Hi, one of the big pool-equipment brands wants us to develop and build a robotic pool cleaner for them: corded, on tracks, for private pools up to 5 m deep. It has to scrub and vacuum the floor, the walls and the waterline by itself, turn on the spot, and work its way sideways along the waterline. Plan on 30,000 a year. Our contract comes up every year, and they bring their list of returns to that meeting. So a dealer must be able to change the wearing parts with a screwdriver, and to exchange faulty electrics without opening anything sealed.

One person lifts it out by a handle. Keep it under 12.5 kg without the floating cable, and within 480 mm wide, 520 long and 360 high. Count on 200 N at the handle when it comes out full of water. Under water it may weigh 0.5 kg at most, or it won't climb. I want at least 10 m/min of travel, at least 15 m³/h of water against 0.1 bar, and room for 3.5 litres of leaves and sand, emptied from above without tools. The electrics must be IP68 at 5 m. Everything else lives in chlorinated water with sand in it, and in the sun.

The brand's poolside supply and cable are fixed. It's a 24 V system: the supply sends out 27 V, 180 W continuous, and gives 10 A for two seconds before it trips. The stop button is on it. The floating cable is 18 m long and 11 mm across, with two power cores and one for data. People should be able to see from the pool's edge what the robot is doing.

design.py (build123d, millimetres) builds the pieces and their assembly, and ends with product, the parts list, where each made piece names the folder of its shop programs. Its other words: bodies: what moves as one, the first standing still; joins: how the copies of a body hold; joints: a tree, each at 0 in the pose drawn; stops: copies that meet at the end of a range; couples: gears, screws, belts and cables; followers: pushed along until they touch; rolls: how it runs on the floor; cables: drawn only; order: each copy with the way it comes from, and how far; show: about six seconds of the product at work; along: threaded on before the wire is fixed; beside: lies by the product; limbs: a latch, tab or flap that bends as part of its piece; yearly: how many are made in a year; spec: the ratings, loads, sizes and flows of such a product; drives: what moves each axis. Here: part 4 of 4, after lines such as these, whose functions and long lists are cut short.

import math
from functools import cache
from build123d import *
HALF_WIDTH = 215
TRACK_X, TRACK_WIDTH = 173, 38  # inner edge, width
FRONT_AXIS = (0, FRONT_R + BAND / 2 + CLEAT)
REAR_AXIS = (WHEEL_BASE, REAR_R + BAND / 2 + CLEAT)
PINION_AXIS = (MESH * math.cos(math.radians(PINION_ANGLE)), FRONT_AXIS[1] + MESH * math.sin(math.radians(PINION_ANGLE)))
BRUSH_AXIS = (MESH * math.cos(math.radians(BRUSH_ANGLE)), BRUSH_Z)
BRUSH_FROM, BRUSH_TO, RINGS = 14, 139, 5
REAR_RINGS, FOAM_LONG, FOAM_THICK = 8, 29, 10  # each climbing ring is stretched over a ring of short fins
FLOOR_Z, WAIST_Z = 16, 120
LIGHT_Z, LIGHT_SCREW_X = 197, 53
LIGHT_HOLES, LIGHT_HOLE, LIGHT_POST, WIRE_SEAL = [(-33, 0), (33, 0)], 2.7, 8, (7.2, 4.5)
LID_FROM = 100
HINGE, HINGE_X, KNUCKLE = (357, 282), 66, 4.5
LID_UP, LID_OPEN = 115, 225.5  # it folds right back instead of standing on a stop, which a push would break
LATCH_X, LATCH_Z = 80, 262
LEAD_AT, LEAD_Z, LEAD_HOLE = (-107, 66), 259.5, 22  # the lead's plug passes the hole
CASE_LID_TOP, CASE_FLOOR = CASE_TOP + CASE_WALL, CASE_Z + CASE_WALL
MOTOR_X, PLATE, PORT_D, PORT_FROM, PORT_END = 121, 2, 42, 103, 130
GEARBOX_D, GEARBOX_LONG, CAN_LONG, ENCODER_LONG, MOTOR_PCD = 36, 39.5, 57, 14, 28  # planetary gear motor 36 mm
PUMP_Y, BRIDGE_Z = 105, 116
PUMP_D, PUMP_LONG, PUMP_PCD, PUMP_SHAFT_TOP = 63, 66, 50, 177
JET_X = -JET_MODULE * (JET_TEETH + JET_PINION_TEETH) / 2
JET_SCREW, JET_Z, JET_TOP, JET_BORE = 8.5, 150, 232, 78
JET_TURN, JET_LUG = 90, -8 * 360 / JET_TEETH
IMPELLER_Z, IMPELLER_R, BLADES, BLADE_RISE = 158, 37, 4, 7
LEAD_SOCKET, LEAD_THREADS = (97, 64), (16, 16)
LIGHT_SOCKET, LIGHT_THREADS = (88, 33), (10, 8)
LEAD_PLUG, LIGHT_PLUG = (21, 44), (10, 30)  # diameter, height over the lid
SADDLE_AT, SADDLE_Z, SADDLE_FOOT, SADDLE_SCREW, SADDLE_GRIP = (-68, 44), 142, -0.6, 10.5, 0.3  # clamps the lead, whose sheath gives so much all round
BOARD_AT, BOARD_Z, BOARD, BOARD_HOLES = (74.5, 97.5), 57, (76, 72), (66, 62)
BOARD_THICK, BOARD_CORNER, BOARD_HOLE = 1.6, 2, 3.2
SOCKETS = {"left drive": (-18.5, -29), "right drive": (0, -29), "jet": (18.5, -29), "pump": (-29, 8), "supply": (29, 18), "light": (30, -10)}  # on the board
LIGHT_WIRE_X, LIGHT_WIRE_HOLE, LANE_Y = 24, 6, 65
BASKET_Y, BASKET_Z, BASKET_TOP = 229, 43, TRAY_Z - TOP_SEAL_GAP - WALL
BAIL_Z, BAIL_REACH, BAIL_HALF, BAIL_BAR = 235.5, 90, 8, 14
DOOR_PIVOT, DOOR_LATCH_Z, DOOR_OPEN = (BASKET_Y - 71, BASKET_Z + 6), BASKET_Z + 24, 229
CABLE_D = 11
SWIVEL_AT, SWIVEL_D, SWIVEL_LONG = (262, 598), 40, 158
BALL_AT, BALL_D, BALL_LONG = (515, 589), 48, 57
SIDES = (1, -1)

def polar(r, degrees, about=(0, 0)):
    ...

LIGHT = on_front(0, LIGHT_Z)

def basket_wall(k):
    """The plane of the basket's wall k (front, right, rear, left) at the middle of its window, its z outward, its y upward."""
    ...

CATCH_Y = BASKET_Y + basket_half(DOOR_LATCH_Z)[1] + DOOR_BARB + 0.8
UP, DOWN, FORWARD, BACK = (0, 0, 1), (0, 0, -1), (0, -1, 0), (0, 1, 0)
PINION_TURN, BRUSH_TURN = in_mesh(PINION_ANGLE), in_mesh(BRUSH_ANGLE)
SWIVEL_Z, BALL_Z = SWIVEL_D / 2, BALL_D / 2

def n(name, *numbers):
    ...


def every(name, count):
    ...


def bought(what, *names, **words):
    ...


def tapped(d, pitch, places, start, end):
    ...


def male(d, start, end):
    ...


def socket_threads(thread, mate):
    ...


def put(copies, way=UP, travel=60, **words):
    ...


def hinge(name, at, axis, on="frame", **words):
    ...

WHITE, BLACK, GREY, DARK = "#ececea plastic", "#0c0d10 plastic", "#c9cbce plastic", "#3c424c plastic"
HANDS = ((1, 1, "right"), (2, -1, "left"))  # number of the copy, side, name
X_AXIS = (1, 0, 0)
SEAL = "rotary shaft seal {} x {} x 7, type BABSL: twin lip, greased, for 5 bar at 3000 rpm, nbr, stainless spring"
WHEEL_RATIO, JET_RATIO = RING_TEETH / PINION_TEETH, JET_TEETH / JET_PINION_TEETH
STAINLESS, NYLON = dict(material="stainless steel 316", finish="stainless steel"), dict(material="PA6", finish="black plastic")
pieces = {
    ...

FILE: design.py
    **bought(SEAL.format(8, 22), "Pump seal", material="rubber NBR", finish="black rubber", grams=5.1),
    **bought(SEAL.format(6, 16), "Jet seal", material="rubber NBR", finish="black rubber", grams=2.7),
    **bought("sintered bronze bush 6 x 10 x 10", "Jet bush", material="sintered bronze SINT-A50, oil-soaked", finish="bronze", grams=3.3),
    **bought("thermal gap pad 56 x 56 x 3, soft silicone, 3 W/m K, self-adhesive", "Gap pad", material="silicone", finish="grey rubber", grams=28),
    **bought("O-ring 220 x 4, EPDM", "Lid O-ring", material="rubber EPDM", finish="black rubber", grams=10),
    **bought("O-ring 41 x 2, EPDM", "Cap O-ring", material="rubber EPDM", finish="black rubber", grams=0.5),
    **bought("sealed panel socket M16, 3 poles, 60 V 15 A, IP68, with its O-rings", "Lead socket", **NYLON, grams=14, threads=socket_threads(*LEAD_THREADS)),
    **bought("locknut M16 x 1, nylon", "Lead socket nut", **NYLON, grams=1, threads=tapped(LEAD_THREADS[0], 1, [(0, 0)], 0, -4)),
    **bought("sealed plug M16, 3 poles, 60 V 15 A, IP68, moulded on the lead", "Lead plug", **NYLON, grams=16, threads=[male(LEAD_THREADS[1], 10, 2.6)]),
    **bought("sealed panel socket M8, 4 poles, 30 V 3 A, IP68, with its O-rings", "Light socket", **NYLON, grams=4, threads=socket_threads(*LIGHT_THREADS)),
    **bought("locknut M10 x 1, nylon", "Light socket nut", **NYLON, grams=0.5, threads=tapped(LIGHT_THREADS[0], 1, [(0, 0)], 0, -4)),
    **bought("sealed plug M8, 4 poles, 30 V 3 A, IP68, moulded on its cable", "Light plug", **NYLON, grams=3, threads=[male(LIGHT_THREADS[1], 10, 2.6)]),
    **bought("slit rubber grommet for an 11 mm cable in a 22 mm hole", "Grommet", material="rubber EPDM", finish="black rubber", grams=4),
    **bought("silicone wire seal 7.2 x 4.5 for a 4 mm cable", "Wire seal", material="silicone", finish="black rubber", grams=0.2),
    **bought("pleated polyester filter pack 186 x 146 x 8", "Long pleat pack", material="polyester fabric", finish="white", grams=20),
    **bought("pleated polyester filter pack 92 x 146 x 8", "Short pleat pack", material="polyester fabric", finish="white", grams=10),
    **bought("woven polypropylene filter mesh, 300 micron, as a sleeve", "Mesh", material="PP", finish="white", grams=14, flexible=True),
    **bought("silica gel packet 10 g", "Desiccant", material="fabric", finish="white", grams=10),
    **bought("sealed swivel plug and socket for the 18 m supply lead, three slip contacts, 30 V 15 A, IP68", "Swivel", material="acetal (POM)", finish=WHITE, grams=150),
    **bought("cable float ball 48 mm", "Cable ball", material="PP", finish="#3552c8 plastic", grams=22),
    **bought("grooved pin ISO 8742 4 x 24, stainless", "Hinge pin", **STAINLESS, grams=2.4),
    # Set screws and metric screws have a locking patch.
    **bought("ISO4026 M4x5", "Set screw"),
    **bought("ISO7045 M3x6", "Gear motor screw", "Jet motor screw"),
    **bought("ISO7045 M3x10", "Impeller screw", **STAINLESS),
    **bought("ISO7045 M4x8", "Pump motor screw"),
    **bought("ISO7045 M4x10", "Pinion screw", **STAINLESS),
    **bought("TAPPING 2.2x6.5", "Light board screw", **STAINLESS),
    **bought("TAPPING 2.9x9.5", "Board screw", **STAINLESS),
    **bought("TAPPING 3.5x9.5", "Motor plate screw", **STAINLESS),
    **bought("TAPPING 3.5x13", "Light screw", "Drive cap screw", "Case lid screw", "Saddle screw", "Front deck screw", "Front panel screw", "Rail cap screw", "Handle screw", "Top panel screw", "Lid duct screw", **STAINLESS),
    **bought("TAPPING 4.2x13", "Carrier screw", "Wheel screw", "Adapter screw", "Support screw", "Manifold screw", "Body screw", "Front frame screw", **STAINLESS),
    **bought("TAPPING 4.2x16", "Rail screw", **STAINLESS),
    **bought("TAPPING 4.2x19", "Motor block screw", "Rear deck screw", "Rail foot screw", **STAINLESS),
}


def brush_rings(k, hand):
    return [*every(f"Brush ring {hand}", RINGS - 1), f"Brush end ring-{k}"]


roller_rings = ["Roller end ring-2", *every("Roller ring", REAR_RINGS), "Roller end ring-1"]
filters = [(f"{size} filter panel-{k}", f"{size} pleat pack-{k}", basket_wall(wall)) for size, k, wall in (("Long", 1, 0), ("Short", 1, 1), ("Long", 2, 2), ("Short", 2, 3))]

bodies = {
    "frame": ["Chassis-1"],
    **{f"{hand} wheel": n("Front wheel", k) for k, _, hand in HANDS},
    **{f"{hand} pinion": [f"{name}-{k}" for name in ("Drive pinion", "Output shaft", "Gear motor shaft", "Set screw", "Drive bearing inner ring", "Pinion screw")] for k, _, hand in HANDS},
    **{f"{hand} brush": [*(f"{name}-{k}" for name in ("Brush tube", "Centre plug", "Driving adapter", "Brush gear", "Adapter screw")), *brush_rings(k, hand)] for k, _, hand in HANDS},
    "right rear wheel": ["Rear wheel-1", "Driving adapter-3", "Adapter screw-3", "Roller tube-1", *roller_rings, *every("Climbing ring", 2)],
    "left rear wheel": ["Rear wheel-2", "Idling adapter-1", "Adapter screw-4"],
    "impeller": ["Impeller-1", "Pump rotor-1", "Impeller screw-1", "Pump bearing inner ring-1"],
    "jet diverter": ["Water tube-1"],
    "jet pinion": ["Jet pinion-1", "Jet motor shaft-1"],
    "lid": ["Lid-1", "Lid grille right-1", "Lid grille left-1", "Lid duct-1", "Top gasket-1", *every("Lid duct screw", 4)],
    "basket": ["Basket frame-1", "Mesh basket-1", "Mesh-1", *(name for panel, pack, _ in filters for name in (panel, pack)), *every("Pivot pin", 4)],
    "basket handle": ["Basket handle-1"],
    "basket floor": ["Basket floor-1", "Inlet sleeve-1"],
}

joins = [
    *([f"Lid grille {hand}-1", "Lid-1", "weld"] for _, _, hand in HANDS),
    *([f"Side outlet {hand}-1", "Body-1", "weld"] for _, _, hand in HANDS), *([f"Flap seat {hand}-1", "Manifold-1", "weld"] for _, _, hand in HANDS),
    *([f"Bush-{k + j}", f"Track carrier {hand}-1", "press"] for k, _, hand in HANDS for j in (2, 4)),
    *([f"Side panel-{k}", f"Track carrier {hand}-1", "snap"] for k, _, hand in HANDS),  # levered off to change a track
    *([f"Side frame {hand}-1", hull, "snap"] for _, _, hand in HANDS for hull in ("Deck-1", "Chassis-1")),
    *([f"Wheel cover-{k}", f"Side panel-{k}", "snap"] for k in (1, 2)),
    *([f"{name}-{k}", f"Brush tube-{k}", "snap"] for k in (1, 2) for name in ("Centre plug", "Driving adapter")), ["Driving adapter-3", "Roller tube-1", "snap"],
    *([name, f"Brush tube-{k}", "press"] for k, _, hand in HANDS for name in brush_rings(k, hand)), *([name, "Roller tube-1", "press"] for name in roller_rings),
    *([f"Climbing ring-{k}", f"Roller end ring-{k}", "press"] for k in (1, 2)),
    ["Suction strip-1", "Chassis-1", "snap"], ["Drain flap-1", "Chassis-1", "snap"], ["Grommet-1", "Top panel-1", "snap"],
    # Each ball bearing is pressed on its shaft by its inner ring, and slides into its seat with retaining compound; the seals go in last.
    *([f"{name}-{k}", f"{seat}-{k}", how] for k in (1, 2) for name, seat, how in (("Drive bearing inner ring", "Output shaft", "press"), ("Drive bearing outer ring", "Drive cap", "glue"), ("Drive seal", "Drive cap", "press"))),
    ["Pump bearing inner ring-1", "Pump rotor-1", "press"], ["Pump bearing outer ring-1", "Case lid-1", "glue"], *([name, "Case lid-1", "press"] for name in ("Pump seal-1", "Jet bush-1", "Jet seal-1")),
    ["Heat spreader-1", "Motor case-1", "glue"], ["Gap pad-1", "Heat spreader-1", "glue"], ["Top gasket-1", "Lid duct-1", "glue"], ["Inlet gasket-1", "Chassis-1", "glue"],
    ["Jet pinion-1", "Jet motor shaft-1", "press"], ["Desiccant-1", "Motor case-1", "glue"], ["Light cover-1", "Light base-1", "weld"], ["Wire seal-1", "Light base-1", "press"],
    ["Lid O-ring-1", "Case lid-1", "press"], *([f"Side flap-{k}", f"Flap seat {hand}-1", "press"] for k, _, hand in HANDS),  # these, like the brush rings, are stretched on
    *([f"Basket spring-{k}", "Chassis-1", "press"] for k in (1, 2)),  # the end coil is twisted onto its peg
    *([f"Hinge pin-{k}", "Deck-1", "press"] for k in (1, 2)),
    *([panel, "Basket frame-1", "snap"] for panel, _, _ in filters), *([pack, panel, "glue"] for panel, pack, _ in filters),
    *([pin, "Basket frame-1", "snap"] for pin in every("Pivot pin", 4)), ["Inlet sleeve-1", "Basket floor-1", "weld"],
    ["Mesh-1", "Mesh basket-1", "weld"], ["Mesh basket-1", "Basket frame-1", "rests"],
]

CATCH_TURN, LID_CATCH_TURN = 5.5, 7
lid_open = {"lid": LID_UP}
BASKET_LIFT = 400

joints = [
    *(hinge(f"{hand} {part}", (s * TRACK_X, *axis), X_AXIS) for _, s, hand in HANDS for part, axis in (("wheel", FRONT_AXIS), ("pinion", PINION_AXIS), ("brush", BRUSH_AXIS), ("rear wheel", REAR_AXIS))),
    hinge("impeller", (0, PUMP_Y, IMPELLER_Z), UP),
    hinge("jet diverter", (0, PUMP_Y, JET_Z), UP, range=[-JET_TURN, JET_TURN]),
    hinge("jet pinion", (JET_X, PUMP_Y, JET_Z), UP),
    hinge("lid", (0, *HINGE), (-1, 0, 0), range=[0, LID_OPEN], holds_by="hand"),  # shut, its two catches hold it; open, it lies on its stop
    {"name": "basket", "type": "slide", "on": "frame", "moves": "basket", "at": [0, BASKET_Y, BASKET_Z], "axis": list(UP), "range": [0, BASKET_LIFT], "comes_out": True, "after": lid_open, "holds_by": "hand"},
    hinge("basket handle", (0, BASKET_Y, BAIL_Z), X_AXIS, on="basket", range=[0, 90], after=lid_open, holds_by="hand"),
    hinge("basket floor", (0, *DOOR_PIVOT), (-1, 0, 0), on="basket", range=[0, DOOR_OPEN], after={**lid_open, "basket": BASKET_LIFT, "floor catch": CATCH_TURN}, holds_by=["floor catch", "Basket frame-1"]),
]

limbs = [
    *({"name": f"{hand} catch", "of": "Lid-1", "box": [[s * LATCH_X - 8, LID_FROM - 4, LATCH_Z - 8], [s * LATCH_X + 8, LID_FROM + 4, LATCH_Z + 26]], "at": [s * LATCH_X, LID_FROM + 2, LATCH_Z + 26], "axis": list(X_AXIS), "range": [0, LID_CATCH_TURN]} for _, s, hand in HANDS),
    {"name": "floor catch", "of": "Basket floor-1", "box": [[-15, CATCH_Y - 2.2, BASKET_Z + 1], [15, CATCH_Y + 3, DOOR_LATCH_Z + 10]], "at": [0, CATCH_Y + 1, BASKET_Z + 1], "axis": [-1, 0, 0], "range": [0, CATCH_TURN]},
]

followers = [{"joint": f"{hand} catch", "between": [f"{hand} catch", "Top panel-1"], "toward": -1} for _, _, hand in HANDS]

couples = [
    *({"follows": f"{hand} {part}", "drive": f"{hand} wheel", "ratio": WHEEL_RATIO, "between": [f"{piece}-{k}", f"Front wheel-{k}"]} for k, _, hand in HANDS for part, piece in (("pinion", "Drive pinion"), ("brush", "Brush gear"))),
    *({"follows": f"{hand} rear wheel", "drive": f"{hand} wheel", "between": [f"Rear wheel-{k}", f"Front wheel-{k}"], "belt": f"Track-{k}"} for k, _, hand in HANDS),
    {"follows": "jet pinion", "drive": "jet diverter", "ratio": -JET_RATIO, "between": ["Jet pinion-1", "Water tube-1"]},
]

drives = [
    *({"joint": f"{hand} wheel", "by": [f"Gear motor-{k}", f"Gear motor shaft-{k}"], "rated": 5, "peak": 8.5, "speed": 180} for k, _, hand in HANDS),
    {"joint": "impeller", "by": ["Pump motor-1", "Pump rotor-1"], "rated": 0.3, "peak": 0.6, "speed": 16800},
    {"joint": "jet diverter", "by": ["Jet motor-1", "Jet motor shaft-1"], "rated": 1.2, "peak": 2.4, "speed": 50},
]


def drive_unit(k, s):
    out = (s, 0, 0)
    shaft = [put(n("Output shaft", k)), put(n("Drive bearing outer ring", k) + n("Drive bearing inner ring", k), out, 40)]
    cap = [put(n("Drive cap", k)), put(n("Cap O-ring", k), (-s, 0, 0), 20)]
    return {"group": f"drive {k}", "steps": [
        put(n("Gear motor", k) + n("Gear motor shaft", k)), put(n("Motor flange", k), out, 30), put(n("Gear motor screw", *range(4 * k - 3, 4 * k + 1)), out, 30),
        {"group": f"shaft {k}", "steps": shaft}, put([f"@shaft {k}"], out, 30), put(n("Set screw", k), (0, *polar(1, PINION_TURN)), 15),
        {"group": f"cap {k}", "steps": cap}, put([f"@cap {k}"], out, 70), put(n("Drive seal", k), out, 35)]}


def rail_steps(k, s, hand):
    out = (s, 0, 0)
    return [put(n(f"Rail {hand}"), out, 50), put(n("Rail foot screw", 2 * k - 1, 2 * k), out, 40)]


def brush_half(k, s, hand):
    out = (s, 0, 0)
    return {"group": f"brush {k}", "steps": [put(n("Brush tube", k)), put(n("Centre plug", k), (-s, 0, 0), 25), *(put([name], out, 130) for name in brush_rings(k, hand)), put(n("Driving adapter", k), out, 25)]}


def carrier_steps(k, s, hand):
    out = (s, 0, 0)
    carrier = [put(n(f"Track carrier {hand}")), put(n("Bush", k + 2, k + 4), (-s, 0, 0), 40)]
    return [{"group": f"carrier {k}", "steps": carrier}, put([f"@carrier {k}"], out, 70), put(n("Carrier screw", *range(4 * k - 3, 4 * k + 1)), out)]


def track_steps(k, s):
    out = (s, 0, 0)
    return [put(n("Drive pinion", k), out), put(n("Pinion screw", k), out), put(n("Brush gear", k), out), put(n("Rear wheel", k), out), put(n("Adapter screw", k, k + 2), out),
            put(n("Bush", k), out), put(n("Front wheel", k), out), put(n("Wheel disc", k), out), put(n("Wheel screw", k), out), put(n("Track", k), out),
            put(n("Side panel", k), out), put(n("Wheel cover", k), out, 20)]


RIGHT, LEFT = (1, 0, 0), (-1, 0, 0)
order = [
    put(n("Chassis")), put(n("Suction strip") + n("Drain flap"), DOWN, 20), put(every("Basket spring", 2) + every("Keel float", 2) + n("Inlet gasket"), UP, 260),
    {"group": "motor block", "steps": [
        put(n("Motor case")), put(n("Heat spreader"), UP, 100), put(n("Gap pad"), UP, 100), put(n("Control board") + n("Desiccant"), UP, 100), put(every("Board screw", 4), UP, 100),
        *(step for k, s, _ in HANDS for step in (drive_unit(k, s), put([f"@drive {k}"], (s, 0, 0), 140), put(n("Drive cap screw", *range(3 * k - 2, 3 * k + 1)), (s, 0, 0)))),
        {"group": "case lid", "steps": [
            put(n("Case lid")), put(n("Jet bush") + n("Lead socket") + n("Light socket"), UP, 30), put(n("Lead socket nut") + n("Light socket nut"), DOWN, 20), put(n("Lid O-ring"), DOWN, 20),
            {"group": "upright motors", "steps": [put(n("Motor plate")), put(n("Pump motor") + n("Pump rotor"), DOWN, 70), put(n("Jet motor") + n("Jet motor shaft"), DOWN),
                                                  put(every("Pump motor screw", 4) + every("Jet motor screw", 2), UP, 20), put(n("Pump bearing outer ring") + n("Pump bearing inner ring"), UP, 60)]},
            put(["@upright motors"], DOWN, 80), put(every("Motor plate screw", 4), DOWN, 20), put(n("Pump seal") + n("Jet seal"), UP, 50)]},
        put(["@case lid"], UP, 100), put(every("Case lid screw", 8), UP, 20), put(n("Impeller"), UP, 30), put(n("Impeller screw"), UP, 20), put(n("Jet pinion"), UP, 20), put(n("Water tube"), UP, 40)]},
    put(["@motor block"], UP, 260), put(every("Motor block screw", 4), DOWN, 30), put(every("Gear door", 2), UP),
    put(n("Lead plug") + n("Cable saddle"), UP), put(every("Saddle screw", 2), UP, 30),
    put(n("Brush support"), FORWARD), put(n("Support screw"), UP, 30),
    {"group": "upper shell", "steps": [
        put(n("Body")), *(put(n(f"Side outlet {hand}"), (s, 0, 0)) for _, s, hand in HANDS), put(every("Side float", 2), UP, 70),
        {"group": "light", "steps": [put(n("Light base")), put(n("Wire seal"), BACK, 10), put(n("Light board"), FORWARD, 20), put(every("Light board screw", 2), FORWARD, 20), put(n("Light cover"), FORWARD, 30)]},
        put(["@light"], FORWARD, 30), put(every("Light screw", 2), BACK, 30), put(n("Deck"), UP, 100), put(every("Front deck screw", 2), UP, 30),
        put(n("Front float"), FORWARD), put(n("Front panel"), FORWARD), put(every("Front panel screw", 4), BACK, 30),
        {"group": "handle", "steps": [put(n("Handle base")), put(n("Handle"), UP, 40), put(every("Handle screw", 4), DOWN, 30)]},
        *rail_steps(*HANDS[0]), {"put": ["@handle"], "path": [[-4, 0, 0], [0, -12, 60]]}, put(n("Rail screw", 1, 2), RIGHT, 30), *rail_steps(*HANDS[1]), put(n("Rail screw", 3, 4), LEFT, 30),
        put(n("Front frame"), FORWARD, 90), *({"put": n("Front frame screw", 2 * k - 1, 2 * k), "path": [[0, 30, 0], [-20 * s, 0, 0], [0, 0, -90]]} for k, s, _ in HANDS)]},
    put(["@upper shell"], UP, 200), put(every("Body screw", 2), DOWN, 120), put(every("Rear deck screw", 2), UP, 110), {"put": n("Light plug"), "path": [[0, 0, 62], [0, 55, 0], [0, 0, 130]]},
    *(step for k, s, hand in HANDS for step in (put(n(f"Side frame {hand}"), (s, 0, 0)), put(n("Rail cap screw", 2 * k - 1, 2 * k), (-s, 0, 0), 30))),
    {"group": "manifold", "steps": [put(n("Manifold")), *(put([name], (s, 0, 0), 10) for k, s, hand in HANDS for name in (f"Flap seat {hand}-1", f"Side flap-{k}"))]},
    {"put": ["@manifold"], "path": [[0, 0, 60], [0, 15, 0], [0, 0, 130]]}, put(every("Manifold screw", 4), UP, 60),
    {"group": "top panel", "steps": [put(n("Top panel")), put(n("Grommet"), UP, 15)]},
    {"put": ["@top panel"], "path": [[0, 0, 1.5], [0, 50, 26], [0, 0, 60]]}, put(every("Top panel screw", 2), UP, 30),
    *(step for k, s, hand in HANDS for step in (brush_half(k, s, hand), put([f"@brush {k}"], (s, 0, 0), 150))),
    {"group": "roller", "steps": [put(n("Roller tube")), put(n("Driving adapter", 3), RIGHT, 25), *(put([name], LEFT, 290) for name in reversed(roller_rings)), put(n("Idling adapter"), LEFT, 25),
                                  *(put(n("Climbing ring", k), (s, 0, 0), 80) for k, s, _ in HANDS)]},
    *carrier_steps(*HANDS[0]), put(["@roller"], LEFT, 80), *carrier_steps(*HANDS[1]), *track_steps(1, 1), *track_steps(2, -1),
    {"group": "basket", "steps": [
        put(n("Basket frame")),
        *(step for panel, pack, wall in filters for step in ({"group": panel[:-2] + panel[-1], "steps": [put([panel]), put([pack], tuple(-wall.z_dir), 20)]}, {"put": [f"@{panel[:-2]}{panel[-1]}"], "path": [list(wall.z_dir * -20), [0, 0, 190]]})),
        {"group": "basket floor", "steps": [put(n("Basket floor")), put(n("Inlet sleeve"), UP, 20)]}, put(["@basket floor"], DOWN, 80), put(n("Basket handle"), BACK, 160),
        put(n("Pivot pin", 1, 3), RIGHT, 15), put(n("Pivot pin", 2, 4), LEFT, 15),
        {"group": "mesh basket", "steps": [put(n("Mesh basket")), put(n("Mesh"), UP, 220)]}, put(["@mesh basket"], UP, 220)]},
    put(["@basket"], UP, BASKET_LIFT),
    {"group": "lid", "steps": [put(n("Lid")), put(n("Lid grille right") + n("Lid grille left"), DOWN), put(n("Lid duct"), DOWN, 70), put(every("Lid duct screw", 4), DOWN), put(n("Top gasket"), DOWN, 20)]},
    put(["@lid"], UP, 90), put(n("Hinge pin", 1), RIGHT, 28), put(n("Hinge pin", 2), LEFT, 28), put(n("Swivel") + n("Cable ball"), UP),
]


def cable(d, finish, *points):
    """A cable through points, each with the way in which it runs there."""
    return {"d": d, "finish": finish, "through": [["frame", list(at), list(way)] for at, way in points]}


def socket(name, lift=0):
    u, v = SOCKETS[name]
    return (BOARD_AT[0] + u, BOARD_AT[1] + v, BOARD_Z + BOARD_THICK + 6 + lift), DOWN


def slack(r, start, turn, high, low):
    """A loop over the board, which lets the case's lid be laid aside while the lead is plugged in."""
    steps = round(abs(turn) / 90)
    return [((*polar(r, start + turn * k / steps, BOARD_AT), high + (low - high) * k / steps), (*polar(1, start + turn * k / steps + math.copysign(90, turn)), 0)) for k in range(steps + 1)]


BLUE, SHEATH = "#1f62c4 plastic", "black rubber"
PLUG_X = MOTOR_X - GEARBOX_LONG - CAN_LONG - ENCODER_LONG - 4.5
# Rails: 24 V from the poolside supply (27 V, 180 W, 10 A for 2 s, then it trips; left out, its button stops the robot) through the floating cable, the swivel, the lead and its plug to J1.
#   The robot draws 6.7 A at work and 9.4 A at most. 3.3 V, 0.5 A from U1, behind fuse F2, for the controller U3, the motion sensor, the encoders and the light.
# Right and left gear motor, 1 A, 1.9 A at most: bridges U5 and U6, behind fuse F1, six cores with the encoder's to J2 and J3.
# Jet motor, 0.2 A, 0.4 A at most: bridge U7, behind F1, six cores to J4. The three sockets differ, so that no lead fits the wrong one.
# Pump motor, 4.5 A, held to 5 A by its own driver, which gives the peak torque at low speed: switch Q1, four cores to J5, for 24 V, return over the shunt, speed and tacho.
#   The shunt tells a full filter and a run in air, and opens Q1 at a fault. Light, three LEDs: four cores through its plug to J6. The motion sensor U4 stands on the board.
# So does the thermistor, which reads the water's temperature only before the motors warm the case
# The lead's third core carries the data link to the supply: transceiver U2. Only the first metre and a half of the 18 m cable is drawn
cables = [
    cable(CABLE_D, BLUE, ((*LEAD_SOCKET, CASE_LID_TOP + LEAD_PLUG[1]), UP), ((59, 52, 214), (-1, -0.3, 0)), ((21, SADDLE_AT[1], 178), DOWN), ((-15, SADDLE_AT[1], SADDLE_Z), LEFT),
          ((SADDLE_AT[0] - 5, SADDLE_AT[1], SADDLE_Z), LEFT), ((-112, 48, 182), (0, 0.2, 1)), ((*LEAD_AT, LEAD_Z - 10), UP), ((*LEAD_AT, LEAD_Z + 28), UP), ((-118, 150, 356), BACK), ((-114, 330, 326), (0.1, 1, -0.45)),
          ((-80, 450, 190), (0.3, 0.4, -1)), ((60, 585, 30), (1, 0.25, -0.2)), ((*SWIVEL_AT, SWIVEL_Z), RIGHT)),
    cable(9, SHEATH, ((SWIVEL_AT[0] + SWIVEL_LONG, SWIVEL_AT[1], SWIVEL_Z), RIGHT), ((BALL_AT[0] - BALL_LONG / 2, BALL_AT[1], BALL_Z), RIGHT)),
    cable(CABLE_D, BLUE, ((BALL_AT[0] - BALL_LONG / 2, BALL_AT[1], BALL_Z), RIGHT), ((BALL_AT[0] + BALL_LONG / 2, BALL_AT[1], BALL_Z), RIGHT), ((680, 581, CABLE_D / 2), RIGHT), ((840, 575, CABLE_D / 2), RIGHT)),
    cable(4.5, "red plastic", ((*LEAD_SOCKET, CASE_LID_TOP - 12), DOWN), *slack(32, 0, 360, 104, 88), socket("supply", 3)),
    cable(3, SHEATH, ((PLUG_X, PINION_AXIS[0], PINION_AXIS[1] - 7.5), LEFT), ((-3, 50, 72), BACK), ((14, LANE_Y - 3, 76), RIGHT), ((58, LANE_Y - 3, 78), RIGHT), socket("right drive")),
    cable(3, SHEATH, ((-PLUG_X, PINION_AXIS[0], PINION_AXIS[1] + 7.5), RIGHT), ((3, 50, 86), BACK), ((20, LANE_Y + 2, 84), RIGHT), ((40, LANE_Y + 2, 82), RIGHT), socket("left drive")),
    cable(3, SHEATH, ((JET_X, PUMP_Y - 11, BRIDGE_Z - 58), FORWARD), ((-40, LANE_Y, 76), (1, 0, 0.6)), ((0, LANE_Y, 94), RIGHT), ((50, LANE_Y - 4, 100), RIGHT), *slack(15, 0, 180, 100, 94), ((78, 72, 84), (1, -0.2, -0.2)), socket("jet")),
    cable(4, SHEATH, ((PUMP_D / 2 + 4, PUMP_Y, BRIDGE_Z - 26), RIGHT), *slack(22, 90, -540, 90, 82)[:-1], ((BOARD_AT[0] - 14, PUMP_Y + 8, 82), (-1, -0.3, 0)), socket("pump", 3)),
    cable(4, SHEATH, (tuple((LIGHT * Pos(LIGHT_WIRE_X, 0, LIGHT_POST)).position), BACK), ((LIGHT_WIRE_X, 10, LIGHT_Z), BACK), ((44, 28, 200), RIGHT), ((70, 31, 196), (1, 0, -0.4)), ((*LIGHT_SOCKET, CASE_LID_TOP + LIGHT_PLUG[1]), DOWN)),
    cable(2.5, SHEATH, ((*LIGHT_SOCKET, CASE_LID_TOP - 12), DOWN), ((LIGHT_SOCKET[0], 46, 108), BACK), *slack(26, 0, 270, 112, 108), ((96, 78, 92), (0.5, 0.5, -0.7)), socket("light")),
]

stops = [
    {"joint": "lid", "at": LID_OPEN, "between": ["Lid-1", "Deck-1"]},
    {"joint": "jet diverter", "at": JET_TURN, "between": ["Water tube-1", "Case lid-1"]},
    {"joint": "basket floor", "at": DOOR_OPEN, "between": ["Basket floor-1", "Basket frame-1"]},
    *({"joint": "basket handle", "at": at, "between": ["Basket handle-1", "Basket frame-1"]} for at in (0, 90)),
]

show = [
    {"move": {"roll": 320, "impeller": 2160}, "seconds": 2, "steady": True},
    {"move": {"jet diverter": JET_TURN, "impeller": 2880}, "seconds": 0.7, "steady": True},
    {"move": {"roll": 60, "jet diverter": -JET_TURN, "impeller": 4320}, "seconds": 1.4, "steady": True},
    {"move": lid_open, "seconds": 0.9},
    {"move": {"basket handle": 90}, "seconds": 0.4},
    {"move": {"basket": 240}, "seconds": 1},
]

product = {
    "name": "Robotic pool cleaner",
    "yearly": 30000,
    "pieces": pieces, "bodies": bodies, "joins": joins, "joints": joints, "limbs": limbs, "followers": followers, "stops": stops, "couples": couples, "drives": drives, "cables": cables, "order": order,
    "rolls": {"along": list(FORWARD), "wheels": [[f"{hand} wheel", f"Front wheel-{k}"] for k, _, hand in HANDS]},
    "beside": ["Swivel-1", "Cable ball-1"],
    "show": show,
    "spec": {"grams": 11000, "size": [2 * HALF_WIDTH, None, None], "volts": 24, "watts": 180, "ip": 68,
             "loads": [{"on": "Handle-1", "newtons": 200, "way": list(UP)}],  # lifted out of the pool, full of water
             "flows": [{"of": "water", "bar": 0.1, "in": [0, BASKET_Y, FLOOR_Z + 2], "out": [s * 86, 311, 290], "bore": 4} for s in SIDES]},  # bore: one of the grilles' ten slots
}
